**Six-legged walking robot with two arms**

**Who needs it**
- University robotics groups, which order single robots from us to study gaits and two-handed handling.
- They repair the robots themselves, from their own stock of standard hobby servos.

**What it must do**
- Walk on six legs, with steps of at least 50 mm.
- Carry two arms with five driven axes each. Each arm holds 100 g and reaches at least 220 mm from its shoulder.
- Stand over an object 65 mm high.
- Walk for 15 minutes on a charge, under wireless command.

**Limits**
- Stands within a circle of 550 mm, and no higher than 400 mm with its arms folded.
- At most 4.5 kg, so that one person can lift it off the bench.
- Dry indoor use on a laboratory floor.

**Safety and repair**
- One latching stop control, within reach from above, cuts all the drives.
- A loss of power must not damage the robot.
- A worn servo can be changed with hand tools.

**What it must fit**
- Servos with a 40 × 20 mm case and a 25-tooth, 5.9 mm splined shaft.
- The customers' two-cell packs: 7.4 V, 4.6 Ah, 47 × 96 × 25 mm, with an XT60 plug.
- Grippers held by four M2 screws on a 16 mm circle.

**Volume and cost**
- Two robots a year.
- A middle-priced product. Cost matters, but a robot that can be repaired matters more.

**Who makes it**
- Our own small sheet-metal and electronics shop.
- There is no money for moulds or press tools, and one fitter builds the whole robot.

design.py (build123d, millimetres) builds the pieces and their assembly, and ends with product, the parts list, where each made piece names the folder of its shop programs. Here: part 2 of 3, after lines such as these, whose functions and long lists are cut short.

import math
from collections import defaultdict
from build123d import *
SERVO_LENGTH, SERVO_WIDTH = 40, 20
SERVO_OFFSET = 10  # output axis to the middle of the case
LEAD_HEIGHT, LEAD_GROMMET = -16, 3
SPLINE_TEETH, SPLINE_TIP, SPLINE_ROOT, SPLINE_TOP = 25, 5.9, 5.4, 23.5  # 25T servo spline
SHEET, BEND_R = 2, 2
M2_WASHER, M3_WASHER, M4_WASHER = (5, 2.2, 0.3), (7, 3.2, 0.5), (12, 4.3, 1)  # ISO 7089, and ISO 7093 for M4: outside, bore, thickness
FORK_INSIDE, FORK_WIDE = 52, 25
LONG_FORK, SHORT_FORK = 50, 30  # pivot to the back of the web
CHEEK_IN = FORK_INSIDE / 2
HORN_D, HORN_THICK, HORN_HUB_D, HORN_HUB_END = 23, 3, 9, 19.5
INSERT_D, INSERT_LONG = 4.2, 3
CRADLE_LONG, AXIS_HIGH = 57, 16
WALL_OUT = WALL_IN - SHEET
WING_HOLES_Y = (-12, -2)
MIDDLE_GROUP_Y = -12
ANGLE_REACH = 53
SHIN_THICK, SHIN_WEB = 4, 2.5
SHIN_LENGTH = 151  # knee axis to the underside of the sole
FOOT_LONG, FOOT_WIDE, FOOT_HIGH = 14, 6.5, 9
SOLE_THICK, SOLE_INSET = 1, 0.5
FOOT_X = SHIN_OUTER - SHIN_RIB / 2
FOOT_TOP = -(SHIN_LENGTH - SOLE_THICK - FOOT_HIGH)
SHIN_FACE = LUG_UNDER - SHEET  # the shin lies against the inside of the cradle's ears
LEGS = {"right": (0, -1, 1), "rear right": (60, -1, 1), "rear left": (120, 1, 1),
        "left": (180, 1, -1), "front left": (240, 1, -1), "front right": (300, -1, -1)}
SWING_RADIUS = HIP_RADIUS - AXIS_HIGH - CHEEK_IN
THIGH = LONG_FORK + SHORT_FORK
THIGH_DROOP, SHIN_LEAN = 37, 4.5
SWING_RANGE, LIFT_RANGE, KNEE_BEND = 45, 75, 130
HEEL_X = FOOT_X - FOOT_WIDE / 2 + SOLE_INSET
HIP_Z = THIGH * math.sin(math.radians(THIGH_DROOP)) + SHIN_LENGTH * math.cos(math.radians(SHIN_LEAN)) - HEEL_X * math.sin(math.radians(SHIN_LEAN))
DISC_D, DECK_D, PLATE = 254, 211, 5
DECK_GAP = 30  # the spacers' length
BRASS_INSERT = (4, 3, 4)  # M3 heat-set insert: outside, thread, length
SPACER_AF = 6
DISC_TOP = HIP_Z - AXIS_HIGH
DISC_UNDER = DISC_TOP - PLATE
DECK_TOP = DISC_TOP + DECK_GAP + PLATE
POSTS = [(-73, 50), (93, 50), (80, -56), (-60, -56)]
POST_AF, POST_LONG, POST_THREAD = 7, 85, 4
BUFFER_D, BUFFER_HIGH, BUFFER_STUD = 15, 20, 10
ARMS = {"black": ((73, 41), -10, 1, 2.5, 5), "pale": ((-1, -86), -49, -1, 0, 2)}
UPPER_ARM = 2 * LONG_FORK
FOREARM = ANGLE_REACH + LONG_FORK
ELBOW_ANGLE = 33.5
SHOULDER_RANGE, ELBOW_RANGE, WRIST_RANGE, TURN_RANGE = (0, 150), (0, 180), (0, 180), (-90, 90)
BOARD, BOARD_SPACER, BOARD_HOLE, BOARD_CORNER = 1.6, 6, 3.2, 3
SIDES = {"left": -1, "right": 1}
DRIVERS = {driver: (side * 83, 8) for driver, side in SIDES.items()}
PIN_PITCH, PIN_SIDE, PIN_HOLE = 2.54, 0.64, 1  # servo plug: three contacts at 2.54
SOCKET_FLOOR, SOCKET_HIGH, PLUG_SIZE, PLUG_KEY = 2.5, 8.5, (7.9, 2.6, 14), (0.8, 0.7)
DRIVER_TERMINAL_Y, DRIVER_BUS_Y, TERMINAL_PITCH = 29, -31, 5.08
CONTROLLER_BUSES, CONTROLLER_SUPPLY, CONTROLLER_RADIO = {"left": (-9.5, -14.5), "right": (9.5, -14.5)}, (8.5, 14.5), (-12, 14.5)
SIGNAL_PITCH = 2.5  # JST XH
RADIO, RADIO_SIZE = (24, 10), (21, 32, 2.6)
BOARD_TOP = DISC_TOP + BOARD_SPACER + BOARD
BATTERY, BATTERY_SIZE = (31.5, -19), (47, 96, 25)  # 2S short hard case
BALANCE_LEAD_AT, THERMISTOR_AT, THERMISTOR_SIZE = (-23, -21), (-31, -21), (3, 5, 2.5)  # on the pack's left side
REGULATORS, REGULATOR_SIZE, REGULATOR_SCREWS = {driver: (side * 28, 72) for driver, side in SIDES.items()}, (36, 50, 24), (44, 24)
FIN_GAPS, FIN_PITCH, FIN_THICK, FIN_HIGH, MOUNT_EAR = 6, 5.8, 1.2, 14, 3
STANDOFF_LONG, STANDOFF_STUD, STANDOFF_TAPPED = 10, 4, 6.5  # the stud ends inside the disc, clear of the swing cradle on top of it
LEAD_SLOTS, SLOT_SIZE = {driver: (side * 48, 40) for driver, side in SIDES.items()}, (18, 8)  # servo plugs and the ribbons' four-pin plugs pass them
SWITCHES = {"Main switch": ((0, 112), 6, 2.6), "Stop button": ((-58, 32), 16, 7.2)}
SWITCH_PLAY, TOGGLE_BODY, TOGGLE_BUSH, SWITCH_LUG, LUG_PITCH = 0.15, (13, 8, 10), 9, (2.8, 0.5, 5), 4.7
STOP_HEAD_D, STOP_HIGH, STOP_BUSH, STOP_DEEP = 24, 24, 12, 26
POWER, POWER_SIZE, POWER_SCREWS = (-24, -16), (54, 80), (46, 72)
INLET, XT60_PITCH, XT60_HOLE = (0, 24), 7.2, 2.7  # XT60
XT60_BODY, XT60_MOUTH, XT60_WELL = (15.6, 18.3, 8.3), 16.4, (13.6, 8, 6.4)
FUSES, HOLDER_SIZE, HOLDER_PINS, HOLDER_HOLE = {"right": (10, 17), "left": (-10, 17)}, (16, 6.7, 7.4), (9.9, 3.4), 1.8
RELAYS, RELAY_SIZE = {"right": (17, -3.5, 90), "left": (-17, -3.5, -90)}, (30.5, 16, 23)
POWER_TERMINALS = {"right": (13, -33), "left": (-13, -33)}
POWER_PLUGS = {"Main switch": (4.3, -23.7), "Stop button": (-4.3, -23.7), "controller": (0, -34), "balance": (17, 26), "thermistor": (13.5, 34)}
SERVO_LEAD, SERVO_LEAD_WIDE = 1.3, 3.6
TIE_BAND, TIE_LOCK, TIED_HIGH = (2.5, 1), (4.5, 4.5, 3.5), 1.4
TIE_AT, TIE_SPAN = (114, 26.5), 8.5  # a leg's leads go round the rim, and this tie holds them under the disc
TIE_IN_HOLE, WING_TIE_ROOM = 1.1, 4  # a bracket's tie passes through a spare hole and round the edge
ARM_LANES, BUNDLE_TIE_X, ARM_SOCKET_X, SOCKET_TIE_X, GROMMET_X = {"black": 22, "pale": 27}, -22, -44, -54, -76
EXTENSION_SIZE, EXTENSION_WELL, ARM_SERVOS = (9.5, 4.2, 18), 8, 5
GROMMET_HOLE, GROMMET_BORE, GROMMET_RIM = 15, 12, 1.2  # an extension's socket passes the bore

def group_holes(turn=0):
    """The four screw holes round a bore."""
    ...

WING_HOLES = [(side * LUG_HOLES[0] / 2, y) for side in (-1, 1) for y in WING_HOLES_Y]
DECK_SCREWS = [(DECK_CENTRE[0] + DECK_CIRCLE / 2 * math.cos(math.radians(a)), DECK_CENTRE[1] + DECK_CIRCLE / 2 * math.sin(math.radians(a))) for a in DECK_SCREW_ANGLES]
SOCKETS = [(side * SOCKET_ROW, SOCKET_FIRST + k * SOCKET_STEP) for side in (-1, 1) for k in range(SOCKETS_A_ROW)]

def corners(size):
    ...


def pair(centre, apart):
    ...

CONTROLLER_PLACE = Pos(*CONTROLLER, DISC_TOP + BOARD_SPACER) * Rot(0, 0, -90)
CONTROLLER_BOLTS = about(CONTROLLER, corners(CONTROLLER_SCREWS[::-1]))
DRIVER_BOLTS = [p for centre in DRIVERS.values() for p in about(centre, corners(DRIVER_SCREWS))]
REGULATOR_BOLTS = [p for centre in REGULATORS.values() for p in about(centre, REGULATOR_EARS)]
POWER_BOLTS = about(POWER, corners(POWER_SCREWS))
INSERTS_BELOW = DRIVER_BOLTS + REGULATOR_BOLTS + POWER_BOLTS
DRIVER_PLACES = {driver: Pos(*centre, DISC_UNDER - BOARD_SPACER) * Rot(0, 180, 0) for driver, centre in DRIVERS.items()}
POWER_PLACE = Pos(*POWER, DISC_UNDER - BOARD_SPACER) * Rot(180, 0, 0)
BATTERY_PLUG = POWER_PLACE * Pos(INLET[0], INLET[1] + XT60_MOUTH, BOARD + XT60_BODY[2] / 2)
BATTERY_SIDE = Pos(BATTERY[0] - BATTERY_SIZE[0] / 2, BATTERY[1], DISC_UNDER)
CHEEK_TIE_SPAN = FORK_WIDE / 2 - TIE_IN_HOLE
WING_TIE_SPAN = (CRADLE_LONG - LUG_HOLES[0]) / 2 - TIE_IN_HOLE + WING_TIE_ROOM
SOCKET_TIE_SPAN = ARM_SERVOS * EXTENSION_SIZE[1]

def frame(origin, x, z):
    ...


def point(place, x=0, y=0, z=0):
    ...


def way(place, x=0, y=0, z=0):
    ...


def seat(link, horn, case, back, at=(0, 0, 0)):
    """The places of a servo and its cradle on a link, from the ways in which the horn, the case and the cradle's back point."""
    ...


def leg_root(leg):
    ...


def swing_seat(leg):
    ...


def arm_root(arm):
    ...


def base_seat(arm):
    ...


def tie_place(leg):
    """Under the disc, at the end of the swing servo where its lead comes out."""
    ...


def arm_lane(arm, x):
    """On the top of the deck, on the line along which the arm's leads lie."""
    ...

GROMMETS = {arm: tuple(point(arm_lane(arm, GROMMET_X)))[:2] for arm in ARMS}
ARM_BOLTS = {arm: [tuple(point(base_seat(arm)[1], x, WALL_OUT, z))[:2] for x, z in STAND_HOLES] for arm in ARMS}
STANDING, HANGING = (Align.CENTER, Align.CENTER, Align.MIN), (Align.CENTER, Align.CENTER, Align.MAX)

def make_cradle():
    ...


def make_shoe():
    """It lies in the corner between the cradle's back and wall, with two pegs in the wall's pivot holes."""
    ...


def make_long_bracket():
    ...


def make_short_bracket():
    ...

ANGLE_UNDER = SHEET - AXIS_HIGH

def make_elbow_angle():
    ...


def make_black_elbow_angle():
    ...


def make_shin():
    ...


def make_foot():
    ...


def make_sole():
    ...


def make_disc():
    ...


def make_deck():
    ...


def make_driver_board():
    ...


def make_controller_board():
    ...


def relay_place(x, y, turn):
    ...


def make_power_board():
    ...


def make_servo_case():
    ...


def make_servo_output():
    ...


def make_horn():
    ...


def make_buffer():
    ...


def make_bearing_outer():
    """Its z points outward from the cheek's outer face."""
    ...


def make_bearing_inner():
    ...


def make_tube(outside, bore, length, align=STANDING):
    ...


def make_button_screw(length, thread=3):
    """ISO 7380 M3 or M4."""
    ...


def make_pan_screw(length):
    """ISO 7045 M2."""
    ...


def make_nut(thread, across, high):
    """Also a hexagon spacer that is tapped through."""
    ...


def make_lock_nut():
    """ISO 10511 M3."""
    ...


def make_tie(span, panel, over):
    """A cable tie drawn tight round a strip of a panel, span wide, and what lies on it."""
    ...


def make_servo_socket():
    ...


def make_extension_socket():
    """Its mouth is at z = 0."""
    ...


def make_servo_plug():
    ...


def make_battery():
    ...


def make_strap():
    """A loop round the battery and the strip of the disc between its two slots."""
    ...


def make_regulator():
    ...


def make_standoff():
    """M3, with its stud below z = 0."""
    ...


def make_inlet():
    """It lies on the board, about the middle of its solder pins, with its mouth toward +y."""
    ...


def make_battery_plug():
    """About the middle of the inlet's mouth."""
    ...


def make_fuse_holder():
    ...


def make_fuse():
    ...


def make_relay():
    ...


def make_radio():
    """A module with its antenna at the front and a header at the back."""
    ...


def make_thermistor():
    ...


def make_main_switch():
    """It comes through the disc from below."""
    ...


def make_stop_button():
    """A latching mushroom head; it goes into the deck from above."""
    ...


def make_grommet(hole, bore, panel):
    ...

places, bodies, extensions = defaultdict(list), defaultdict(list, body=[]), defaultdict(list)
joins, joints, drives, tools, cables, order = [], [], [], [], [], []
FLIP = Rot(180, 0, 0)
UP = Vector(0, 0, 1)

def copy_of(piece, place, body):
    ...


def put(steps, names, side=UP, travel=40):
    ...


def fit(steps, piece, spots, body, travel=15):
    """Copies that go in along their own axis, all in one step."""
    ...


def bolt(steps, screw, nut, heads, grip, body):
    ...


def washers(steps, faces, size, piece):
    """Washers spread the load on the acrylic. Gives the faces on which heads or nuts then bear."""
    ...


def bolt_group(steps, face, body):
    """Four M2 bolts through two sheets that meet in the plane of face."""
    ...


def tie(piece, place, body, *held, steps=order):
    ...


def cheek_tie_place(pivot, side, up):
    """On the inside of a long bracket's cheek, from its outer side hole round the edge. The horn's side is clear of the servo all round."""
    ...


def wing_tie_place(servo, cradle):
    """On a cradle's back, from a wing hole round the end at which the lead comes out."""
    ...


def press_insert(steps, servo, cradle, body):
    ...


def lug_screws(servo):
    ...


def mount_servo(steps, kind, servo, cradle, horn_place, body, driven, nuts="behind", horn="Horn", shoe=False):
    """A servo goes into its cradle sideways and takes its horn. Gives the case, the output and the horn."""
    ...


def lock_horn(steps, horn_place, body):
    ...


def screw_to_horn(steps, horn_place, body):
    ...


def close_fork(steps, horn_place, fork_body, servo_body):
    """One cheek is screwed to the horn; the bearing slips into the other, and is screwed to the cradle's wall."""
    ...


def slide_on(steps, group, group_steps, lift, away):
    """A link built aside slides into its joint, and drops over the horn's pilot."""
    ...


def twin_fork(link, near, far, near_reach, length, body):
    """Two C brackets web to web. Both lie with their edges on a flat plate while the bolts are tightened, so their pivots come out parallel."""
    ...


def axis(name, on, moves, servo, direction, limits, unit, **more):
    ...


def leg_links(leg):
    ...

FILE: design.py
def build_leg(leg):
    hip, thigh, shin = leg_links(leg)
    on_hip, on_thigh, on_shin = (f"{leg} {link}" for link in ("hip", "thigh", "shin"))
    side = LEGS[leg][2]

    swing, swing_cradle = swing_seat(leg)
    put(order, [copy_of("Cradle", swing_cradle, "body")])
    heads = washers(order, [swing_cradle * Pos(x, y, -PLATE) * FLIP * Rot(0, 0, 30) for x, y in WING_HOLES], M3_WASHER, "Washer")
    bolt(order, "Long screw", "Lock nut", heads, M3_WASHER[2] + PLATE + SHEET, "body")
    unit = mount_servo(order, "Strong servo", swing, swing_cradle, swing, "body", on_hip, shoe=True)
    lock_horn(order, swing, on_hip)
    axis(f"{leg} swing", "body", on_hip, swing, way(hip, x=1), [-SWING_RANGE, SWING_RANGE], unit)

    lift, lift_cradle = seat(hip, (0, side, 0), (0, 0, -1), (-1, 0, 0))
    lift_horn = thigh * frame((0, 0, 0), (1, 0, 0), (0, side, 0))
    put(steps := [], [hip_cradle := copy_of("Cradle", lift_cradle, on_hip)])
    press_insert(steps, lift, hip_cradle, on_hip)
    order.append({"group": on_hip, "steps": steps})
    put(order, [f"@{on_hip}"], way(hip, x=1))
    screw_to_horn(order, swing, on_hip)
    unit = mount_servo(order, "Lift servo", lift, lift_cradle, lift_horn, on_hip, on_thigh)
    axis(f"{leg} lift", on_hip, on_thigh, lift, way(hip, y=-1), [THIGH_DROOP - LIFT_RANGE, THIGH_DROOP + LIFT_RANGE], unit)

    steps, upper, _ = twin_fork(thigh, "Long bracket", "Short bracket", LONG_FORK, THIGH, on_thigh)
    slide_on(order, on_thigh, steps, way(lift, z=1), way(thigh, x=1))
    close_fork(order, lift_horn, on_thigh, on_hip)

    knee, knee_cradle = seat(shin, (0, 1, 0), (0, 0, -1), (1, 0, 0))
    knee_horn = thigh * frame((THIGH, 0, 0), (1, 0, 0), (0, 1, 0))
    put(steps := [], [cradle := copy_of("Cradle", knee_cradle, on_shin)])
    press_insert(steps, knee, cradle, on_shin)
    unit = mount_servo(steps, "Strong servo", knee, knee_cradle, knee_horn, on_shin, on_thigh, nuts=None)
    put(steps, [blade := copy_of("Shin", shin * frame((0, SHIN_FACE, 0), (1, 0, 0), (0, -1, 0)), on_shin)], way(shin, x=-1), 30)
    fit(steps, "Locking screw", lug_screws(knee), on_shin)
    ankle = shin * Pos(FOOT_X, SHIN_FACE - SHIN_THICK / 2, FOOT_TOP)
    put(steps, [foot := copy_of("Foot", ankle, on_shin)], way(shin, z=-1), 10)
    put(steps, [sole := copy_of("Sole", ankle * Pos(0, 0, -FOOT_HIGH - SOLE_THICK), on_shin)], way(shin, z=-1), 5)
    joins.extend([[foot, blade, "glue"], [sole, foot, "glue"]])
    slide_on(order, on_shin, steps, way(knee, z=-1), way(thigh, x=1))
    close_fork(order, knee_horn, on_thigh, on_shin)
    bend = 90 - THIGH_DROOP - SHIN_LEAN
    axis(f"{leg} knee", on_thigh, on_shin, knee, way(hip, y=1), [-bend, KNEE_BEND - bend], unit)

    tie("Cheek tie", cheek_tie_place(thigh, side, 1), on_thigh, upper)
    tie("Wing tie", wing_tie_place(lift, lift_cradle), on_hip, hip_cradle)
    tie("Lead tie", tie_place(leg), "body", "Base disc-1")


def arm_links(arm):
    shoulder = arm_root(arm) * Pos(SERVO_OFFSET, -MIDDLE_GROUP_Y * ARMS[arm][2], CHEEK_IN + AXIS_HIGH)
    rise, pitch = ARMS[arm][3:]
    upper = shoulder * Rot(0, rise - 180, 0)
    fore = upper * Pos(UPPER_ARM, 0, 0) * Rot(0, 180 - ELBOW_ANGLE, 0)
    return shoulder, upper, fore, fore * Pos(FOREARM, 0, 0) * Rot(0, ELBOW_ANGLE - rise - pitch, 0)


def roll_seat(arm):
    side = ARMS[arm][2]
    return seat(arm_links(arm)[3], (1, 0, 0), (0, -side, 0), (0, 0, 1), (2 * SERVO_OFFSET, 2 * SERVO_OFFSET * side, -2 * AXIS_HIGH))


ARM_PIECES = {"black": ("Black cradle", "Black long bracket", "Black elbow angle", "Horn", "Black cheek tie"),
              "pale": ("Cradle", "Long bracket", "Elbow angle", "Pale horn", "Cheek tie")}


def base_horn(arm):
    return base_seat(arm)[0] * Rot(0, 0, 45)


def stand_arm(steps, arm):
    """The base cradle stands on its wall, and takes its servo."""
    (base, cradle), on_turret = base_seat(arm), f"{arm} turret"
    put(steps, [copy_of(ARM_PIECES[arm][0], cradle, "body")])
    fit(steps, "Stand screw", [Pos(x, y, DECK_TOP + SHEET) for x, y in ARM_BOLTS[arm]], "body")
    fit(steps, "Bracket nut", washers(steps, [Pos(x, y, DECK_TOP - PLATE) * FLIP for x, y in ARM_BOLTS[arm]], M2_WASHER, "Small washer"), "body", 8)
    unit = mount_servo(steps, "Light servo", base, cradle, base_horn(arm), "body", on_turret, shoe=True)
    lock_horn(steps, base_horn(arm), on_turret)
    axis(f"{arm} base", "body", on_turret, base, UP, TURN_RANGE, unit)


def build_arm(arm):
    shoulder, upper, fore, hand = arm_links(arm)
    on_turret, on_upper, on_fore, on_hand, on_flange = (f"{arm} {link}" for link in ("turret", "upper arm", "forearm", "hand", "flange"))
    cradle_piece, bracket_piece, angle_piece, end_horn, tie_piece = ARM_PIECES[arm]
    side = ARMS[arm][2]

    servo, cradle_place = seat(shoulder, (0, side, 0), (-1, 0, 0), (0, 0, -1))
    horn = upper * frame((0, 0, 0), (1, 0, 0), (0, side, 0))
    put(steps := [], [cradle := copy_of(cradle_piece, cradle_place, on_turret)])
    press_insert(steps, servo, cradle, on_turret)
    order.append({"group": on_turret, "steps": steps})
    put(order, [f"@{on_turret}"])
    screw_to_horn(order, base_horn(arm), on_turret)
    unit = mount_servo(order, "Strong servo", servo, cradle_place, horn, on_turret, on_upper)
    axis(f"{arm} shoulder", on_turret, on_upper, servo, way(shoulder, y=1), SHOULDER_RANGE, unit, after={f"{arm} elbow": 60})  # a folded arm would bring its hand down on its own base

    steps, _, outer = twin_fork(upper, bracket_piece, bracket_piece, LONG_FORK, UPPER_ARM, on_upper)
    slide_on(order, on_upper, steps, way(servo, z=1), UP)
    close_fork(order, horn, on_upper, on_turret)
    turret_tie = (wing_tie_place(servo, cradle_place), on_turret, cradle)

    servo, cradle_place = seat(fore, (0, -side, 0), (1, 0, 0), (0, 0, -1))
    horn = upper * frame((UPPER_ARM, 0, 0), (1, 0, 0), (0, -side, 0))
    put(steps := [], [copy_of(angle_piece, fore, on_fore)])
    put(steps, [fork := copy_of(bracket_piece, fore * Pos(FOREARM, 0, 0) * Rot(0, 0, 180), on_fore)], way(fore, x=1))
    bolt_group(steps, fore * frame((ANGLE_REACH, 0, 0), (0, 1, 0), (1, 0, 0)), on_fore)
    put(steps, [cradle := copy_of(cradle_piece, cradle_place, on_fore)], way(fore, z=-1))
    bolt_group(steps, fore * Pos(2 * SERVO_OFFSET, 0, ANGLE_UNDER), on_fore)
    press_insert(steps, servo, cradle, on_fore)
    unit = mount_servo(steps, "Light servo", servo, cradle_place, horn, on_fore, on_upper, nuts="in front")  # the angle leaves a spanner no room behind the ear
    slide_on(order, on_fore, steps, way(servo, z=-1), UP)
    close_fork(order, horn, on_upper, on_fore)
    axis(f"{arm} elbow", on_upper, on_fore, servo, way(fore, y=-1), ELBOW_RANGE, unit)

    servo, cradle_place = seat(hand, (0, -side, 0), (1, 0, 0), (0, 0, -1))
    roll, roll_cradle = roll_seat(arm)
    horn = fore * frame((FOREARM, 0, 0), (1, 0, 0), (0, -side, 0))
    put(steps := [], [cradle := copy_of(cradle_piece, cradle_place, on_hand)])
    press_insert(steps, servo, cradle, on_hand)
    put(steps, [copy_of(cradle_piece, roll_cradle, on_hand)], way(hand, z=-1))
    bolt_group(steps, hand * Pos(2 * SERVO_OFFSET, 0, -AXIS_HIGH), on_hand)
    roll_unit = mount_servo(steps, "Light servo", roll, roll_cradle, roll, on_hand, on_flange, horn=end_horn)
    lock_horn(steps, roll, on_flange)
    unit = mount_servo(steps, "Light servo", servo, cradle_place, horn, on_hand, on_fore)
    slide_on(order, on_hand, steps, way(servo, z=-1), way(fore, x=1))
    close_fork(order, horn, on_fore, on_hand)
    axis(f"{arm} wrist", on_fore, on_hand, servo, way(hand, y=-1), WRIST_RANGE, unit)
    axis(f"{arm} roll", on_hand, on_flange, roll, way(roll, z=1), TURN_RANGE, roll_unit)
    tools.append({"on": roll_unit[2], "at": point(roll, z=CHEEK_IN), "payload_kg": 0.1})

    tie(tie_piece, cheek_tie_place(fore * Pos(FOREARM, 0, 0) * Rot(0, 0, 180), side, 1), on_fore, fork)
    tie(tie_piece, cheek_tie_place(upper * Pos(UPPER_ARM, 0, 0) * Rot(0, 0, 180), side, 1), on_upper, outer)
    tie("Wing tie", *turret_tie)
    connect_arm(arm)


def extension_place(arm, k):
    """The sockets lie on edge, side by side, with their mouths toward the arm."""
    return arm_lane(arm, ARM_SOCKET_X) * frame((0, (k - (ARM_SERVOS - 1) / 2) * EXTENSION_SIZE[1], EXTENSION_SIZE[0] / 2), (0, 0, 1), (1, 0, 0))


def lay_extensions(steps, arm):
    """Their plugs go down through the grommet. A strip of tape on the deck takes the push of the arm's plugs, and a tie holds the sockets on it.
    The tie for the arm's leads is threaded now too, while the deck's underside is free, and stands open until they lie in it."""
    for k in range(ARM_SERVOS):
        put(steps, [copy_of("Extension socket", extension_place(arm, k), "body")], UP, 15)
        extensions[arm].append(steps[-1]["put"][0])
    joins.extend([socket, "Deck-1", "glue"] for socket in extensions[arm])  # double-sided tape
    tie("Socket tie", arm_lane(arm, SOCKET_TIE_X), "body", "Deck-1", extensions[arm][0], extensions[arm][-1], steps=steps)
    tie("Bundle tie", arm_lane(arm, BUNDLE_TIE_X), "body", "Deck-1", steps=steps)


def connect_arm(arm):
    """The finished arm is plugged in on top of the deck, and the tie round its leads is drawn shut from above."""
    plugs = [copy_of("Servo plug", extension_place(arm, k) * Pos(0, 0, -EXTENSION_WELL), "body") for k in range(ARM_SERVOS)]
    order.append({"put": plugs, "path": [way(arm_root(arm), x=1) * (EXTENSION_WELL + 1), way(arm_root(arm), y=1) * 40]})
    joins.extend([plug, socket, "press"] for plug, socket in zip(plugs, extensions[arm]))


def socket_place(driver, channel):
    """The signal pin of each socket lies toward the middle of its board."""
    x, y = SOCKETS[channel]
    return DRIVER_PLACES[driver] * Pos(x, y, BOARD) * Rot(0, 0, 0 if x > 0 else 180)


def set_inserts():
    """Brass threads in the disc: from above for the controller, from below for the drivers and the supply."""
    for spots in ([Pos(x, y, DISC_TOP) for x, y in CONTROLLER_BOLTS], [Pos(x, y, DISC_UNDER) * FLIP for x, y in INSERTS_BELOW]):
        inserts = [copy_of("Brass insert", spot, "body") for spot in spots]
        put(order, inserts, way(spots[0], z=1), 8)
        joins.extend([insert, "Base disc-1", "press"] for insert in inserts)  # their knurls are melted in


def build_posts():
    under = washers(order, [Pos(x, y, DISC_UNDER) * FLIP for x, y in POSTS], M4_WASHER, "Post washer")
    fit(order, "Post", under, "body")
    fit(order, "Post screw", washers(order, [Pos(x, y, DISC_TOP) for x, y in POSTS], M4_WASHER, "Post washer"), "body", 20)
    put(order, [copy_of("Buffer", face * Pos(0, 0, POST_LONG) * FLIP, "body") for face in under], -UP, 15)


def build_supply():
    down, on_board = -UP, lambda centre, high=0: POWER_PLACE * Pos(*centre, BOARD + high)
    standoffs = [Pos(x, y, DISC_UNDER) * FLIP for x, y in REGULATOR_BOLTS]
    fit(order, "Regulator stand-off", standoffs, "body")
    for centre in REGULATORS.values():
        put(order, [copy_of("Regulator", Pos(*centre, DISC_UNDER - STANDOFF_LONG), "body")], down)
    fit(order, "Short screw", [spot * Pos(0, 0, STANDOFF_LONG + MOUNT_EAR) for spot in standoffs], "body")

    put(steps := [], [board := copy_of("Power board", POWER_PLACE, "body")])
    inlet = fit(steps, "Battery inlet", [on_board(INLET)], "body")[0]
    holders = fit(steps, "Fuse holder", [on_board(centre) for centre in FUSES.values()], "body")
    relays = fit(steps, "Relay", [POWER_PLACE * relay_place(*relay) for relay in RELAYS.values()], "body")
    fuses = fit(steps, "Fuse", [on_board(centre, HOLDER_SIZE[2]) for centre in FUSES.values()], "body")
    joins.extend([part, board, "solder"] for part in (inlet, *holders, *relays))
    fit(order, "Board spacer", [Pos(x, y, DISC_UNDER) * FLIP for x, y in POWER_BOLTS], "body")
    order.append({"group": "power board", "steps": steps})
    put(order, ["@power board"], down)
    fit(order, "Board screw", [on_board(corner) for corner in corners(POWER_SCREWS)], "body")

    toggle = SWITCHES["Main switch"][0]
    put(order, [copy_of("Main switch", Pos(*toggle, DISC_UNDER), "body")], down)
    fit(order, "Switch nut", [Pos(*toggle, DISC_TOP)], "body", 20)

    put(order, [battery := copy_of("Battery", Pos(*BATTERY, DISC_UNDER), "body")], down)
    put(order, [bead := copy_of("Thermistor", BATTERY_SIDE * Pos(0, *THERMISTOR_AT), "body")], down)
    order.append({"put": [strap := copy_of("Battery strap", Pos(*BATTERY, DISC_UNDER), "body")], "in_place": "threaded"})
    put(order, [plug := copy_of("Battery plug", BATTERY_PLUG, "body")], way(BATTERY_PLUG, y=1), 12)
    joins.extend([*pieces, "press"] for pieces in (*zip(fuses, holders), (plug, inlet)))  # spring contacts hold them, as they do the servo plugs
    joins.extend([[strap, battery, "tie"], [strap, "Base disc-1", "tie"]])  # drawn tight and closed by hook and loop
    joins.append([bead, battery, "glue"])


def build_boards():
    put(order, [radio := copy_of("Radio", Pos(*RADIO, DISC_TOP), "body")])
    joins.append([radio, "Base disc-1", "glue"])  # double-sided tape
    fit(order, "Board spacer", [Pos(x, y, DISC_TOP) for x, y in CONTROLLER_BOLTS], "body")
    put(order, [copy_of("Controller board", CONTROLLER_PLACE, "body")])
    fit(order, "Board screw", [Pos(x, y, BOARD_TOP) for x, y in CONTROLLER_BOLTS], "body")
    spacers = [Pos(x, y, DISC_UNDER) * FLIP for x, y in DRIVER_BOLTS]
    fit(order, "Board spacer", spacers, "body")
    for driver, place in DRIVER_PLACES.items():
        put(steps := [], [board := copy_of("Driver board", place, "body")])
        sockets = fit(steps, "Servo socket", [socket_place(driver, channel) for channel in range(len(SOCKETS))], "body")
        joins.extend([socket, board, "solder"] for socket in sockets)
        order.append({"group": f"{driver} driver", "steps": steps})
        put(order, [f"@{driver} driver"], -UP)
    fit(order, "Board screw", [spot * Pos(0, 0, BOARD_SPACER + BOARD) for spot in spacers], "body")


def plug_drivers():
    """Last of all, from below."""
    plugs = fit(order, "Servo plug", [spot * Pos(0, 0, SOCKET_FLOOR) for spot in places["Servo socket"]], "body")
    joins.extend([plug, f"Servo socket-{k}", "press"] for k, plug in enumerate(plugs, 1))


def stand_spacers():
    fit(order, "Deck spacer", [Pos(x, y, DISC_TOP) for x, y in DECK_SCREWS], "body")
    fit(order, "Locking screw", washers(order, [Pos(x, y, DISC_UNDER) * FLIP for x, y in DECK_SCREWS], M3_WASHER, "Washer"), "body")


def build_deck():
    """All that passes through the deck is fitted on the bench. As it goes down, its leads are fed through the disc's two slots."""
    put(steps := [], [copy_of("Deck", Pos(0, 0, DECK_TOP - PLATE), "body")])
    for arm in ARMS:
        stand_arm(steps, arm)
        joins.append([*fit(steps, "Deck grommet", [Pos(*GROMMETS[arm], DECK_TOP)], "body"), "Deck-1", "snap"])
        lay_extensions(steps, arm)
    button = Pos(*SWITCHES["Stop button"][0], DECK_TOP)
    fit(steps, "Stop button", [button], "body", 40)
    fit(steps, "Button nut", [button * Pos(0, 0, -PLATE) * FLIP], "body", 30)
    order.append({"group": "deck", "steps": steps})
    put(order, ["@deck"])
    fit(order, "Locking screw", [Pos(x, y, DECK_TOP) for x, y in DECK_SCREWS], "body")


# ---------------------------------------------------------------- leads

# Each servo lead and extension is cut to the length of its route, loops included, and gets its plug on the bench.
# From tie to tie a lead hangs free, and is 9 or more longer than the taut way between them anywhere in that joint's range.
SIGNAL_WIRE, FEED_WIRE, BATTERY_WIRE = 1.3, 3.2, 4  # 22, 14 and 12 AWG in silicone
DATA_WIRE = 1  # 26 AWG, which the PH and ZH contacts take
RUN_Z, GAP_Z = DISC_UNDER - 30, DISC_TOP + 15  # the levels at which the leads run to their plugs, and between the discs
LEAD_TIP = SERVO_LENGTH / 2 - SERVO_OFFSET + LEAD_GROMMET
RED_WIRE, BLACK_WIRE, GREY_WIRE = "red rubber", "black rubber", "grey rubber"
# Where leads lie: flat on the inside of a cheek, over the edge of a web, and stacked on the end of a cradle's wing
ON_CHEEK, OVER_WEB = CHEEK_IN - TIED_HIGH / 2, FORK_WIDE / 2 + 2
CHEEK_LANES = [TIE_IN_HOLE + CHEEK_TIE_SPAN / 2 + k * SERVO_LEAD_WIDE for k in (-1, 0, 1)]
ON_WING, WING_LANES = SHEET - AXIS_HIGH - 0.2, [CRADLE_LONG / 2 - SERVO_OFFSET + TIED_HIGH / 2 + k * SERVO_LEAD for k in range(3)]
# Driver and sockets of each limb, from its base outward
CHANNELS = {"rear right": ("right", 6, 5, 4), "right": ("right", 3, 2, 1), "front right": ("right", 0, 8, 7), "black": ("right", 13, 12, 11, 10, 9),
            "rear left": ("left", 6, 5, 4), "left": ("left", 3, 2, 1), "front left": ("left", 0, 8, 7), "pale": ("left", 13, 12, 11, 10, 9)}
# Corners that lead a leg's leads past regulator and posts: x, y and z from the disc's underside
DETOURS = {"rear right": [(44, 104, -6), (60, 86, -6), (64, 66, -30)], "rear left": [(-44, 104, -6), (-60, 86, -6), (-58, 66, -30), (-60, 44, -33)],
           "front right": [(84, -68, -6), (94, -58, -12), (94, -32, -30)], "front left": [(-78, -68, -6), (-80, -32, -30)]}
FEED_BENDS = {"left": {1: (28.5, 40.5), -1: (28.5, 40.5)}, "right": {1: (36.3, 36.3), -1: (32.7, 32.7)}}  # y of the two bends in each wire to a regulator


def on(body, link, *spots):
    return [(body, point(link, *spot)) for spot in spots]


def under(*spots):
    return on("body", Pos(0, 0, DISC_UNDER), *spots)


def lead(d, finish, route):
    """A cable along a route of corners, each rounded to more than three diameters, and widely where it crosses a joint."""
    through = [[*route[0], (route[1][1] - route[0][1]).normalized()]]
    for (behind, before), (body, corner), (ahead, after) in zip(route, route[1:], route[2:]):
        into, out = (corner - before).normalized(), (after - corner).normalized()
        room = min((corner - before).length, (after - corner).length)
        reach = max(3.3 * d * math.tan(math.radians(into.get_angle(out)) / 2), 0.5 if behind == ahead else 0.4 * room)
        through += [[body, corner - into * reach, into], [body, corner + out * reach, out]]
    through.append([*route[-1], (route[-1][1] - route[-2][1]).normalized()])
    cables.append({"d": d, "finish": finish, "through": through})


def plug_in(limb, routes):
    driver, *channels = CHANNELS[limb]
    for k, (route, channel) in enumerate(zip(routes, channels)):
        plug = point(socket_place(driver, channel), z=SOCKET_FLOOR + PLUG_SIZE[2])
        lead(SERVO_LEAD, BLACK_WIRE, [*route, ("body", Vector(plug.X, plug.Y, RUN_Z - k * SERVO_LEAD)), ("body", plug)])


def wire_leg(leg):
    """The knee lead is tied to the thigh's cheek, and with the lift lead to the hip; with the swing lead they go round the rim to a tie under the disc.
    Between ties each joint has a loop for its whole range."""
    root, (hip, thigh, shin) = leg_root(leg), leg_links(leg)
    on_hip, on_thigh, on_shin = (f"{leg} {link}" for link in ("hip", "thigh", "shin"))
    free, side = -LEGS[leg][1], LEGS[leg][2]
    exit_x = SWING_RADIUS + LEAD_HEIGHT
    wing_y, cheek = WING_HOLES_Y[1] * side, (ON_CHEEK * side, CHEEK_LANES[1])

    def round_rim(k):
        """Two leads lie side by side in the tie, and the third under them."""
        y, tied = free * (TIE_AT[1] + SERVO_LEAD_WIDE * (k % 2 - 0.5)), -AXIS_HIGH - PLATE - TIED_HIGH * (k // 2 + 0.5)
        if leg in DETOURS:
            inside = TIE_AT[0] - 9
            onward = under(*[(x, y, z - k * SERVO_LEAD) for x, y, z in DETOURS[leg]])
        else:
            inside = TIE_AT[0] - 8 + SERVO_LEAD * (k // 2)
            onward = on("body", root, (inside, y, RUN_Z - HIP_Z - k * SERVO_LEAD))
        return on("body", root, (DISC_D / 2 + 1 + k, y, tied), (inside, y, tied)) + onward

    def round_swing(k):
        return (on(on_hip, hip, (ON_WING, wing_y - free * 9, WING_LANES[k]), (ON_WING, wing_y + free * 7, WING_LANES[k]), (-19, free * (26 + k), 19 + k))
                + on("body", root, (132, free * (38 + 1.5 * k), 2)) + round_rim(k + 1))

    swing = on("body", root, (exit_x, free * LEAD_TIP, 0), (exit_x, free * 23, 0), (DISC_D / 2 + 1, free * 23, -12)) + round_rim(0)
    over_lug = [] if side == free else [(0, LEAD_HEIGHT * side / 2, 24), (-4, wing_y - free * 9, 22)]
    lift = on(on_hip, hip, (0, LEAD_HEIGHT * side, LEAD_TIP), (0, LEAD_HEIGHT * side, 21), *over_lug) + round_swing(0)
    knee = (on(on_shin, shin, (0, LEAD_HEIGHT, LEAD_TIP), (0, LEAD_HEIGHT, 26))
            + on(on_thigh, thigh, (64, 2 - 6 * side, 39), (LONG_FORK - 2, 22 * side, OVER_WEB + 3), (40, *cheek), (22, *cheek))
            + on(on_hip, hip, (20, 20 * side, 20), (2, -free * 12, 30)) + round_swing(1))
    plug_in(leg, [swing, lift, knee])


def wire_arm(arm):
    """The leads are tied to forearm, upper arm, turret and deck. They go round the outside of elbow and shoulder, where the way is longest when
    the arm is folded; wrist and base have loops for their whole range. Five extension leads go on through deck and disc to the driver."""
    root, (shoulder, upper, fore, hand) = arm_root(arm), arm_links(arm)
    on_turret, on_upper, on_fore, on_hand = (f"{arm} {link}" for link in ("turret", "upper arm", "forearm", "hand"))
    side, lane = ARMS[arm][2], ARM_LANES[arm]
    horn = -side  # of elbow and wrist
    tied = lambda k: (lane + SERVO_LEAD_WIDE * (k % 2 - 0.5), WALL_OUT + TIED_HIGH * (k // 2 + 0.5))

    def to_socket(k):
        return (on("body", root, (BUNDLE_TIE_X + 8, *tied(k)), (BUNDLE_TIE_X - 3, *tied(k)))
                + on("body", extension_place(arm, k), (0, 0, PLUG_SIZE[2] - EXTENSION_WELL + 4), (0, 0, PLUG_SIZE[2] - EXTENSION_WELL)))

    def round_base(k):
        return on(on_turret, root, (35 - k, 34 - k, 24)) + on("body", root, (14, 46 - k, 10), (-4, 45 - k, -10)) + to_socket(k)

    def down_upper_arm(k):
        cheek, y, wing = (ON_CHEEK * horn, CHEEK_LANES[k - 2]), -10 - SERVO_LEAD_WIDE * (k - 2), WING_LANES[4 - k]
        return (on(on_upper, upper, (78, *cheek), (61, *cheek), (LONG_FORK + 4, 20 * horn, OVER_WEB), (45, y + 6 + 6 * horn, OVER_WEB), (42, y, -15))
                + on(on_turret, shoulder, (0, y, 11.6), (wing + 2, y, 11.6), (wing, y, ON_WING), (wing, WING_HOLES_Y[1] * side + 7, ON_WING)) + round_base(k))

    def down_forearm(k):
        cheek, y, out = (ON_CHEEK * horn, CHEEK_LANES[k - 2]), 22 * horn, OVER_WEB + SERVO_LEAD * (k - 3)
        return (on(on_fore, fore, (61, 5 * k * horn - 8 * horn, 2), (82, 5 * k * horn - 8 * horn, 4), (82, *cheek), (63, *cheek), (57, y, out), (-6, y, out), (-out, y, 6), (-out, y, -6))
                + on(on_upper, upper, (UPPER_ARM - 10, y, out)) + down_upper_arm(k))

    base = on("body", root, (LEAD_TIP, 0, LEAD_HEIGHT), (18, 0, LEAD_HEIGHT), (17, 11, -21), (16, *tied(0))) + to_socket(0)
    lift = on(on_turret, shoulder, (LEAD_TIP, LEAD_HEIGHT * side, 0), (26, LEAD_HEIGHT * side, 0), (26, LEAD_HEIGHT * side + 4, -15)) + round_base(1)
    elbow = (on(on_fore, fore, (-LEAD_TIP, LEAD_HEIGHT * horn, 0), (-20, LEAD_HEIGHT * horn, 0), (-16, -21 * horn, -20))
             + on(on_upper, upper, (87, 16 * horn, 17)) + down_upper_arm(2))
    wrist = on(on_hand, hand, (-LEAD_TIP, LEAD_HEIGHT * horn, 0), (-22, LEAD_HEIGHT * horn, 0)) + on(on_fore, fore, (61, -20 * horn, 6)) + down_forearm(3)
    x, y, z = 2 * SERVO_OFFSET + LEAD_HEIGHT, 2 * SERVO_OFFSET + LEAD_TIP, -2 * AXIS_HIGH
    roll = (on(on_hand, hand, (x, y * side, z), (x, (y + 6) * side, z), (-9, (y + 6) * side, z))
            + on(on_fore, fore, (70, 20 * side, -19), (61, 20 * side, -3)) + down_forearm(4))
    for route in (base, lift, elbow, wrist, roll):
        lead(SERVO_LEAD, BLACK_WIRE, route)

    def extension(k):
        down, driver = (GROMMET_X, lane + 1.8 * (k - 2)), CHANNELS[arm][0]
        slot = (LEAD_SLOTS[driver][0] - SIDES[driver] * SERVO_LEAD * k, LEAD_SLOTS[driver][1] - 1.8)
        past_spacer = [(slot[0], 4, GAP_Z - DISC_UNDER)] if arm == "pale" else []
        return (on("body", extension_place(arm, k), (0, 0, -EXTENSION_SIZE[2]), (0, 0, -EXTENSION_SIZE[2] - 3))
                + on("body", root, (*down, WALL_OUT + EXTENSION_SIZE[0] / 2), (*down, GAP_Z - root.position.Z))
                + under(*past_spacer, (*slot, GAP_Z - DISC_UNDER), (*slot, RUN_Z - DISC_UNDER - k * SERVO_LEAD)))

    plug_in(arm, [extension(k) for k in range(ARM_SERVOS)])

def wire_supply():
    """Nothing hangs lower than 37 under the disc."""
    on_power = lambda centre, *offsets: on("body", POWER_PLACE * Pos(*centre, BOARD), *offsets)
    hung, deep = BOARD_SPACER + BOARD, -26

    # the pack's two leads come round from its front end to their plug; its balance lead and the thermistor plug in beside it
    for pole, finish in ((1, RED_WIRE), (-1, BLACK_WIRE)):
        across, z, front = pole * XT60_PITCH / 2, BATTERY_PLUG.position.Z - DISC_UNDER, -BATTERY_SIZE[1] / 2
        lead(BATTERY_WIRE, finish, on("body", BATTERY_SIDE, (10 - across, front, z), (10 - across, front - 18 + across, z))
             + under((POWER[0] + across, BATTERY[1] + front - 18 + across, z)) + on("body", BATTERY_PLUG, (across, XT60_WELL[1], 0)))
    for plug, (y, z), inset, count in (("balance", BALANCE_LEAD_AT, 0, 3), ("thermistor", THERMISTOR_AT, THERMISTOR_SIZE[0], 2)):
        for k in range(count):
            pin = SIGNAL_PITCH * (k - (count - 1) / 2)
            level = z + 0.6 * pin
            lead(SIGNAL_WIRE, RED_WIRE if k else BLACK_WIRE,
                 on("body", BATTERY_SIDE, (-inset, y, level)) + on_power(POWER_PLUGS[plug], (pin, 0, -level - hung), (pin, 0, 0)))

    # 7.4 V from each relay's terminal to the front end of its regulator, and 6 V from the rear end round to the driver
    for driver, (x, y) in DRIVERS.items():
        side, (middle, _) = SIDES[driver], REGULATORS[driver]
        inputs, outputs = (REGULATORS[driver][1] + end * REGULATOR_SIZE[1] / 2 for end in (-1, 1))
        level, z = -STANDOFF_LONG - (REGULATOR_SIZE[2] - FIN_HIGH) / 2, -hung - 3
        for pole, finish in ((1, RED_WIRE), (-1, BLACK_WIRE)):
            across = pole * TERMINAL_PITCH / 2
            terminal = point(POWER_PLACE * Pos(*POWER_TERMINALS[driver], BOARD), -across, -1, 3)
            first, second = FEED_BENDS[driver][pole]
            lead(FEED_WIRE, finish, [("body", terminal)] + under((terminal.X, first, z), (middle - across, second, level), (middle - across, inputs, level)))
            wide = -side * across
            lead(FEED_WIRE, finish, under((middle + across, outputs, level), (middle + across, outputs + 14 + wide, level), (side * (52 + wide / 2), outputs + 14 + wide, level),
                                          (x - across, 72 + wide / 2, z), (x - across, y + DRIVER_TERMINAL_Y + 1, z)))

    # two wires to each switch, soldered and sleeved at its lugs, with a plug of their own on the power board
    (slot_x, slot_y), toggle_z, button_z = LEAD_SLOTS["left"], 1 - TOGGLE_BODY[2] - SWITCH_LUG[2], DECK_TOP - DISC_UNDER + 1 - STOP_DEEP - SWITCH_LUG[2]
    for pin, toggle, button in zip((-SIGNAL_PITCH / 2, SIGNAL_PITCH / 2), *(pair(centre, LUG_PITCH) for centre, _, _ in SWITCHES.values())):
        from_plug = lambda switch: on_power(POWER_PLUGS[switch], (pin, 0, 0), (pin, 0, -deep - hung))
        lead(SIGNAL_WIRE, RED_WIRE, from_plug("Main switch") + under((pin, 36, deep), (pin, 96, deep), (toggle[0], 104, toggle_z), (*toggle, toggle_z)))
        slot = (slot_x - 5 + pin, slot_y + 2)
        lead(SIGNAL_WIRE, RED_WIRE, from_plug("Stop button") + under((*slot, deep), (*slot, button_z), (*button, button_z)))

    # four-core ribbons: the controller's supply with the relays' command and the pack's temperature, the radio, and a bus to each driver;
    # the supply has JST XH plugs (2.5 pitch), the buses PH (2) and the radio ZH (1.5), so none fits another's socket. The plugs are left out
    on_controller = lambda plug: tuple(point(CONTROLLER_PLACE, *plug))[:2]
    supply, radio, board, high = on_controller(CONTROLLER_SUPPLY), on_controller(CONTROLLER_RADIO), PLATE + hung, 28
    slot = (slot_x + 3, slot_y + 2.4)
    lead(SIGNAL_WIRE, GREY_WIRE, on_power(POWER_PLUGS["controller"], (0, 0, 0), (0, 0, 15))
         + under((*slot, -hung - 15), (*slot, high + 3), (*supply, high + 3), (*supply, board)))
    header = (RADIO[0], RADIO[1] + RADIO_SIZE[1] / 2, PLATE + RADIO_SIZE[2] + PIN_PITCH / 2)
    lead(DATA_WIRE, GREY_WIRE, under(header, (header[0], header[1] + 8, header[2]), (header[0] - 4, header[1] + 24, high), (*radio, high), (*radio, board)))
    for driver, (x, y) in DRIVERS.items():
        side, start = SIDES[driver], on_controller(CONTROLLER_BUSES[driver])
        slot, bus = (LEAD_SLOTS[driver][0] + side * 4, slot_y - 1), (x, y + DRIVER_BUS_Y)
        past_spacer = [(4, 30, high - 2)] if driver == "right" else []
        lead(DATA_WIRE, GREY_WIRE, under((*start, board), (*start, high - 2), *past_spacer, (*slot, high - 2), (*slot, deep), (x, y + 14, deep), (*bus, deep), (*bus, -hung)))


def wire_up():
    for leg in LEGS:
        wire_leg(leg)
    for arm in ARMS:
        wire_arm(arm)
    wire_supply()


# ---------------------------------------------------------------- the show

STRIDE, STEP_HIGH = 30, 35
TUCK = 30  # in its first step it draws its feet in, which halves the heat in the lift servos
TRIPODS = (("right", "rear left", "front left"), ("rear right", "left", "front right"))


def foot_at(leg, ahead, up, inward):
    """The three joints of a leg whose heel is moved ahead (toward -y), up and toward the body."""
    heel = point(leg_links(leg)[2], HEEL_X, 0, -SHIN_LENGTH) + Vector(0, -ahead, up) - way(leg_root(leg), x=1) * inward
    x, y, z = point(leg_links(leg)[0].inverse(), *heel)
    drop, shin = math.hypot(y, z), math.hypot(HEEL_X, SHIN_LENGTH)
    reach = math.hypot(x, drop)
    droop = math.atan2(drop, x) - math.acos((THIGH ** 2 + reach ** 2 - shin ** 2) / (2 * THIGH * reach))
    bend = math.acos((reach ** 2 - THIGH ** 2 - shin ** 2) / (2 * THIGH * shin)) + math.atan2(HEEL_X, SHIN_LENGTH)
    angles = (math.degrees(math.atan2(y, -z)), THIGH_DROOP - math.degrees(droop), math.degrees(bend) - (90 - THIGH_DROOP - SHIN_LEAN))
    return {f"{leg} {joint}": round(angle, 1) for joint, angle in zip(("swing", "lift", "knee"), angles)}


def make_show():
    """On six feet both arms reach out and turn their flanges; then they draw in, and three feet at a time step forward."""
    reach = [(0, 30, 55, 25, 0), (0, 85, 75, 35, 0), (-20, 130, 95, 70, 45), (15, 120, 115, 90, -15), (10, 80, 85, 50, -45), (0, 35, 60, 25, 0)]
    carry = [(0, 25, 55, 20, 0)] * 6 + [(0, 5, 35, 15, 0), (0, 0, 0, 0, 0)]
    stand = [((0, 0, 0), (0, 0, 0))] * len(reach)
    walk = [((0.5, 1, 1), (-0.5, 0, 0)), ((1, 0, 1), (-1, 0, 0)), ((0, 0, 1), (0, 1, 1)), ((-1, 0, 1), (1, 0, 1)),
            ((0, 1, 1), (0, 0, 1)), ((1, 0, 1), (-1, 0, 1)), ((0.5, 0, 1), (-0.5, 1, 1)), ((0, 0, 1), (0, 0, 1))]
    show = []
    for phase, pose in zip(stand + walk, reach + carry):
        move = {f"{arm} {joint}": angle for arm in ARMS for joint, angle in zip(("base", "shoulder", "elbow", "wrist", "roll"), pose)}
        for tripod, (ahead, up, inward) in zip(TRIPODS, phase):
            for leg in tripod:
                move.update(foot_at(leg, ahead * STRIDE, up * STEP_HIGH, inward * TUCK))
        show.append({"move": move, "seconds": 0.45})
    return show


def tapped(d, pitch, start, end, at=(0, 0), male=False):
    """A thread of a bought piece, along its z."""
    return {"male": male, "d": d, "pitch": pitch, "from": [*at, start], "to": [*at, end]}


if __name__ == "__main__":
    put(order, [copy_of("Base disc", Pos(0, 0, DISC_UNDER), "body")])
    set_inserts()
    build_posts()
    for leg in LEGS:
        build_leg(leg)
    stand_spacers()
    build_supply()
    build_boards()
    build_deck()
    for arm in ARMS:
        build_arm(arm)
    plug_drivers()
    wire_up()

    disc, deck, spacer = make_disc(), make_deck(), make_nut(3, SPACER_AF, DECK_GAP)
    post, buffer, post_screw, post_washer = make_nut(POST_THREAD, POST_AF, POST_LONG), make_buffer(), make_button_screw(16, POST_THREAD), make_tube(*M4_WASHER)
    cradle, long_bracket, short_bracket = make_cradle(), make_long_bracket(), make_short_bracket()
    elbow_angle, black_elbow_angle = make_elbow_angle(), make_black_elbow_angle()
    shin, foot, sole, horn, shoe = make_shin(), make_foot(), make_sole(), make_horn(), make_shoe()
    servo_case, servo_output = make_servo_case(), make_servo_output()
    bearing_outer, bearing_inner, insert = make_bearing_outer(), make_bearing_inner(), make_tube(INSERT_D, 3, INSERT_LONG)
    screw, short_screw, long_screw = make_button_screw(10), make_button_screw(8), make_button_screw(12)
    horn_screw, bracket_screw, stand_screw = make_pan_screw(5), make_pan_screw(6), make_pan_screw(10)
    lock_nut, bracket_nut, brass_insert = make_lock_nut(), make_nut(2, 4, 1.6), make_tube(*BRASS_INSERT, HANGING)
    washer, small_washer = make_tube(*M3_WASHER), make_tube(*M2_WASHER)
    lead_tie, bundle_tie = make_tie(TIE_SPAN - TIE_BAND[1], PLATE, 2 * TIED_HIGH), make_tie(TIE_SPAN - TIE_BAND[1], PLATE, 3 * TIED_HIGH)
    cheek_tie, wing_tie = make_tie(CHEEK_TIE_SPAN, SHEET, TIED_HIGH), make_tie(WING_TIE_SPAN, SHEET, SERVO_LEAD_WIDE - SHEET)
    socket_tie = make_tie(SOCKET_TIE_SPAN, PLATE, EXTENSION_SIZE[0])
    driver_board, controller_board, board_spacer = make_driver_board(), make_controller_board(), make_tube(6, 3.2, BOARD_SPACER)
    servo_socket, servo_plug, extension_socket = make_servo_socket(), make_servo_plug(), make_extension_socket()
    deck_grommet, radio = make_grommet(GROMMET_HOLE, GROMMET_BORE, PLATE), make_radio()
    battery, strap, battery_plug, thermistor = make_battery(), make_strap(), make_battery_plug(), make_thermistor()
    power_board, inlet, fuse_holder, fuse, relay = make_power_board(), make_inlet(), make_fuse_holder(), make_fuse(), make_relay()
    regulator, standoff, main_switch, stop_button = make_regulator(), make_standoff(), make_main_switch(), make_stop_button()
    toggle_bush, button_bush = (bush for _, bush, _ in SWITCHES.values())
    switch_nut, button_nut = make_nut(toggle_bush, 8, 2), make_nut(button_bush, 19, 3)

    assembly = Compound(children=[
        places["Base disc"][0] * disc,  # Base disc-1
        places["Deck"][0] * deck,  # Deck-1
        *[place * spacer for place in places["Deck spacer"]],  # Deck spacer
        *[place * post for place in places["Post"]],  # Post
        *[place * buffer for place in places["Buffer"]],  # Buffer
        *[place * post_screw for place in places["Post screw"]],  # Post screw
        *[place * post_washer for place in places["Post washer"]],  # Post washer
        *[place * cradle for place in places["Cradle"]],  # Cradle
        *[place * cradle for place in places["Black cradle"]],  # Black cradle
        *[place * long_bracket for place in places["Long bracket"]],  # Long bracket
        *[place * long_bracket for place in places["Black long bracket"]],  # Black long bracket
        *[place * short_bracket for place in places["Short bracket"]],  # Short bracket
        places["Elbow angle"][0] * elbow_angle,  # Elbow angle-1
        places["Black elbow angle"][0] * black_elbow_angle,  # Black elbow angle-1
        *[place * shin for place in places["Shin"]],  # Shin
        *[place * foot for place in places["Foot"]],  # Foot
        *[place * sole for place in places["Sole"]],  # Sole
        *[place * horn for place in places["Horn"]],  # Horn
        places["Pale horn"][0] * horn,  # Pale horn-1
        *[place * shoe for place in places["Servo shoe"]],  # Servo shoe
        *[place * servo_case for place in places["Lift servo case"]],  # Lift servo case
        *[place * servo_output for place in places["Lift servo output"]],  # Lift servo output
        *[place * servo_case for place in places["Strong servo case"]],  # Strong servo case
        *[place * servo_output for place in places["Strong servo output"]],  # Strong servo output
        *[place * servo_case for place in places["Light servo case"]],  # Light servo case
        *[place * servo_output for place in places["Light servo output"]],  # Light servo output
        *[place * bearing_outer for place in places["Bearing outer ring"]],  # Bearing outer ring
        *[place * bearing_inner for place in places["Bearing inner ring"]],  # Bearing inner ring
        *[place * insert for place in places["Pivot insert"]],  # Pivot insert
        *[place * screw for place in places["Screw"]],  # Screw
        *[place * screw for place in places["Locking screw"]],  # Locking screw
        *[place * long_screw for place in places["Long screw"]],  # Long screw
        *[place * long_screw for place in places["Board screw"]],  # Board screw
        *[place * short_screw for place in places["Short screw"]],  # Short screw
        *[place * horn_screw for place in places["Horn screw"]],  # Horn screw
        *[place * bracket_screw for place in places["Bracket screw"]],  # Bracket screw
        *[place * stand_screw for place in places["Stand screw"]],  # Stand screw
        *[place * lock_nut for place in places["Lock nut"]],  # Lock nut
        *[place * bracket_nut for place in places["Bracket nut"]],  # Bracket nut
        *[place * washer for place in places["Washer"]],  # Washer
        *[place * small_washer for place in places["Small washer"]],  # Small washer
        *[place * brass_insert for place in places["Brass insert"]],  # Brass insert
        *[place * lead_tie for place in places["Lead tie"]],  # Lead tie
        *[place * cheek_tie for place in places["Cheek tie"]],  # Cheek tie
        *[place * cheek_tie for place in places["Black cheek tie"]],  # Black cheek tie
        *[place * wing_tie for place in places["Wing tie"]],  # Wing tie
        *[place * bundle_tie for place in places["Bundle tie"]],  # Bundle tie
        *[place * socket_tie for place in places["Socket tie"]],  # Socket tie
        *[place * driver_board for place in places["Driver board"]],  # Driver board
        places["Controller board"][0] * controller_board,  # Controller board-1
        places["Power board"][0] * power_board,  # Power board-1
        places["Radio"][0] * radio,  # Radio-1
        *[place * board_spacer for place in places["Board spacer"]],  # Board spacer
        *[place * servo_socket for place in places["Servo socket"]],  # Servo socket
        *[place * servo_plug for place in places["Servo plug"]],  # Servo plug
        *[place * deck_grommet for place in places["Deck grommet"]],  # Deck grommet
        *[place * extension_socket for place in places["Extension socket"]],  # Extension socket
        places["Battery"][0] * battery,  # Battery-1
        places["Battery strap"][0] * strap,  # Battery strap-1
        places["Thermistor"][0] * thermistor,  # Thermistor-1
        places["Battery plug"][0] * battery_plug,  # Battery plug-1
        places["Battery inlet"][0] * inlet,  # Battery inlet-1
        *[place * regulator for place in places["Regulator"]],  # Regulator
        *[place * standoff for place in places["Regulator stand-off"]],  # Regulator stand-off
        *[place * fuse_holder for place in places["Fuse holder"]],  # Fuse holder
        *[place * fuse for place in places["Fuse"]],  # Fuse
        *[place * relay for place in places["Relay"]],  # Relay
        places["Main switch"][0] * main_switch,  # Main switch-1
        places["Switch nut"][0] * switch_nut,  # Switch nut-1
        places["Stop button"][0] * stop_button,  # Stop button-1
        places["Button nut"][0] * button_nut,  # Button nut-1
    ])

    SHEET_ALLOY, BAR_ALLOY = "aluminium 5052-H32", "aluminium 6061-T6"
    PALE, BLACK, BLUE = "#eeeeec anodised aluminium", "#262626 anodised aluminium", "#0f9bd7"
    LIFT = "standard hobby servo 40 x 20, steel gears 450:1, two ball bearings, 25T, 6 V 2.2 A, 3.2 N m stall, 500 mm lead"
    STRONG = "standard hobby servo 40 x 20, steel gears 280:1, two ball bearings, 25T, 6 V 1.8 A, 2.0 N m stall, 500 mm lead"
    LIGHT = "standard hobby servo 40 x 20, metal gears 250:1, two ball bearings, 25T, 6 V 0.9 A, 1.0 N m stall, 600 mm lead"
    HORN = {"bought": "aluminium disc horn 25T, 23 dia, four M2 threads on 16", "material": BAR_ALLOY, "grams": 3.6,
            "threads": [tapped(2, 0.4, CHEEK_IN, CHEEK_IN - HORN_THICK, at) for at in group_holes()]}
    OUTPUT_THREAD = [tapped(3, 0.5, SPLINE_TOP, SPLINE_TOP - 7)]
    TIE = {"bought": "cable tie 2.5 x 100", "material": "PA6", "finish": "black plastic", "grams": 0.2}
    product = {
        "name": "Servo hexapod walker with two arms",
        "yearly": 2,
        "pieces": {
            "Base disc": {"folder": "base_disc", "material": "acrylic", "finish": "#e00808 plastic"},
            "Deck": {"folder": "deck", "material": "acrylic", "finish": "#f5f000 plastic"},
            "Deck spacer": {"bought": "hexagon spacer M3 x 30, female", "material": "brass", "finish": "brass", "grams": 6.5, "threads": [tapped(3, 0.5, 0, DECK_GAP)]},
            "Post": {"bought": "hexagon spacer M4 x 85, female", "material": BAR_ALLOY, "finish": BLACK, "grams": 7.4, "threads": [tapped(POST_THREAD, 0.7, 0, POST_LONG)]},
            "Buffer": {"bought": "rubber buffer 15 x 20 with a steel stud M4 x 10", "finish": "black rubber", "grams": 6,
                       "threads": [tapped(POST_THREAD, 0.7, 0, BUFFER_STUD, male=True)]},
            "Post screw": {"bought": "ISO7380 M4x16 with nylon locking patch", "finish": "blackened steel"},
            "Post washer": {"bought": "large washer ISO 7093 M4, 12 x 4.3 x 1", "material": "steel", "finish": "blackened steel", "grams": 0.8},
            "Cradle": {"folder": "cradle", "material": SHEET_ALLOY, "finish": PALE},
            "Black cradle": {"folder": "cradle", "material": SHEET_ALLOY, "finish": BLACK},
            "Long bracket": {"folder": "long_bracket", "material": SHEET_ALLOY, "finish": PALE},
            "Black long bracket": {"folder": "long_bracket", "material": SHEET_ALLOY, "finish": BLACK},
            "Short bracket": {"folder": "short_bracket", "material": SHEET_ALLOY, "finish": PALE},
            "Elbow angle": {"folder": "elbow_angle", "material": SHEET_ALLOY, "finish": PALE},
            "Black elbow angle": {"folder": "black_elbow_angle", "material": SHEET_ALLOY, "finish": BLACK},
            "Shin": {"folder": "shin", "material": BAR_ALLOY, "finish": f"{BLUE} anodised aluminium"},
            "Foot": {"folder": "foot", "material": "PA12", "finish": f"{BLUE} plastic"},
            "Sole": {"folder": "sole", "material": "rubber", "finish": "black rubber"},
            "Horn": {**HORN, "finish": BLACK},
            "Pale horn": {**HORN, "finish": PALE},
            "Servo shoe": {"folder": "servo_shoe", "material": "PA12", "finish": "#404040 plastic"},
            "Lift servo case": {"bought": LIFT, "finish": "#404040 plastic", "grams": 60},
            "Lift servo output": {"bought": LIFT, "finish": "blackened steel", "grams": 4, "threads": OUTPUT_THREAD},
            "Strong servo case": {"bought": STRONG, "finish": "#404040 plastic", "grams": 56},
            "Strong servo output": {"bought": STRONG, "finish": "blackened steel", "grams": 4, "threads": OUTPUT_THREAD},
            "Light servo case": {"bought": LIGHT, "finish": "#404040 plastic", "grams": 51},
            "Light servo output": {"bought": LIGHT, "finish": "blackened steel", "grams": 4, "threads": OUTPUT_THREAD},
            "Bearing outer ring": {"bought": "flanged ball bearing F693ZZ 3 x 8 x 4", "finish": "bronze", "material": "steel", "grams": 0.7},
            "Bearing inner ring": {"bought": "flanged ball bearing F693ZZ 3 x 8 x 4", "finish": "bronze", "material": "steel", "grams": 0.3},
            "Pivot insert": {"bought": "STANDOFF M3x3"},
            "Screw": {"bought": "ISO7380 M3x10", "finish": "blackened steel"},
            "Locking screw": {"bought": "ISO7380 M3x10 with nylon locking patch", "finish": "blackened steel"},
            "Long screw": {"bought": "ISO7380 M3x12", "finish": "blackened steel"},
            "Board screw": {"bought": "ISO7380 M3x12 with nylon locking patch", "finish": "blackened steel"},
            "Short screw": {"bought": "ISO7380 M3x8 with nylon locking patch", "finish": "blackened steel"},
            "Horn screw": {"bought": "ISO7045 M2x5 with nylon locking patch", "finish": "blackened steel"},
            "Bracket screw": {"bought": "ISO7045 M2x6 with nylon locking patch", "finish": "blackened steel"},
            "Stand screw": {"bought": "ISO7045 M2x10 with nylon locking patch", "finish": "blackened steel"},
            "Lock nut": {"bought": "ISO10511 M3", "finish": "blackened steel"},
            "Bracket nut": {"bought": "ISO4032 M2", "finish": "blackened steel"},
            "Washer": {"bought": "ISO7089 M3", "finish": "blackened steel"},
            "Small washer": {"bought": "ISO7089 M2", "finish": "blackened steel"},
            "Brass insert": {"bought": "INSERT M3x4"},
            **dict.fromkeys(("Lead tie", "Black cheek tie", "Wing tie", "Bundle tie", "Socket tie"), TIE),
            "Cheek tie": {**TIE, "finish": "#eeeeec plastic"},
            "Driver board": {"folder": "driver_board", "material": "FR4", "finish": "green"},
            "Controller board": {"folder": "controller_board", "material": "FR4", "finish": "green"},
            "Power board": {"folder": "power_board", "material": "FR4", "finish": "green"},  # carries the pack's protection
            "Radio": {"bought": "Bluetooth serial receiver module 32 x 21, 5 V supply and signals, 30 mA", "finish": "blue plastic", "grams": 4},
            "Board spacer": {"bought": "nylon spacer 6 x 3.2 x 6", "material": "PA6", "finish": "white plastic", "grams": 0.1},
            "Servo socket": {"bought": "keyed servo header, 3 pins at 2.54, 3 A", "finish": "black plastic", "grams": 0.3},
            "Servo plug": {"bought": "keyed servo plug, 3 contacts at 2.54, 3 A", "finish": "black plastic", "grams": 0.5},
            "Extension socket": {"bought": "keyed socket of a servo extension lead, 3 pins at 2.54, 3 A", "finish": "black plastic", "grams": 0.8},
            "Deck grommet": {"bought": "rubber grommet 12 x 15 for a 5 mm panel", "material": "rubber", "finish": "black rubber", "grams": 0.9},
            "Battery": {"bought": "lithium polymer pack 2S 7.4 V 4600 mAh 50C, short hard case, with balance lead", "finish": "dark grey plastic", "grams": 215},
            "Thermistor": {"bought": "NTC thermistor 10k, epoxy bead on two leads", "finish": "black plastic", "grams": 0.3},
            "Battery strap": {"bought": "hook-and-loop strap 20 x 200", "material": "fabric", "finish": "black fabric", "grams": 4},
            "Battery plug": {"bought": "XT60 female plug 60 A", "finish": "yellow plastic", "grams": 4},
            "Battery inlet": {"bought": "XT60PW male board connector 60 A", "finish": "yellow plastic", "grams": 4},
            "Regulator": {"bought": "step-down regulator module (BEC) with finned case and thermal cut-out, 7.4 V in, 6 V 20 A out, 25 A peak",
                          "finish": "dark grey anodised aluminium", "grams": 60},
            "Regulator stand-off": {"bought": "nylon hexagon stand-off M3 x 10, male and female, 4 mm stud", "material": "PA6", "finish": "black plastic", "grams": 0.3,
                                    "threads": [tapped(3, 0.5, 0, -STANDOFF_STUD, male=True), tapped(3, 0.5, STANDOFF_LONG, STANDOFF_LONG - STANDOFF_TAPPED)]},
            "Fuse holder": {"bought": "board holder for a miniature blade fuse, 30 A", "finish": "black plastic", "grams": 1.5},
            "Fuse": {"bought": "miniature blade fuse 32 V 25 A", "finish": "white plastic", "grams": 0.6},
            "Relay": {"bought": "power relay for boards, one make contact 35 A, coil 6 V 1.4 W", "finish": "black plastic", "grams": 24},
            "Main switch": {"bought": "miniature toggle switch on-off 28 V 3 A, M6 bush with a flat", "finish": "nickel", "grams": 5,
                            "threads": [tapped(toggle_bush, 0.75, 0, TOGGLE_BUSH, male=True)]},
            "Switch nut": {"bought": "panel nut M6 x 0.75", "finish": "nickel", "material": "brass", "grams": 0.5, "threads": [tapped(toggle_bush, 0.75, 0, 2)]},
            "Stop button": {"bought": "emergency stop switch, latching mushroom head, break contact 28 V 3 A, M16 bush with a flat", "finish": "red plastic", "grams": 12,
                            "threads": [tapped(button_bush, 1, 0, -STOP_BUSH, male=True)]},
            "Button nut": {"bought": "panel nut M16 x 1", "finish": "nickel", "material": "brass", "grams": 2.8, "threads": [tapped(button_bush, 1, 0, 3)]},
        },
        "bodies": dict(bodies),
        "joins": joins,
        "joints": joints,
        "drives": drives,
        "tools": tools,
        "balances": True,  # it walks; without power it sinks onto its four buffers
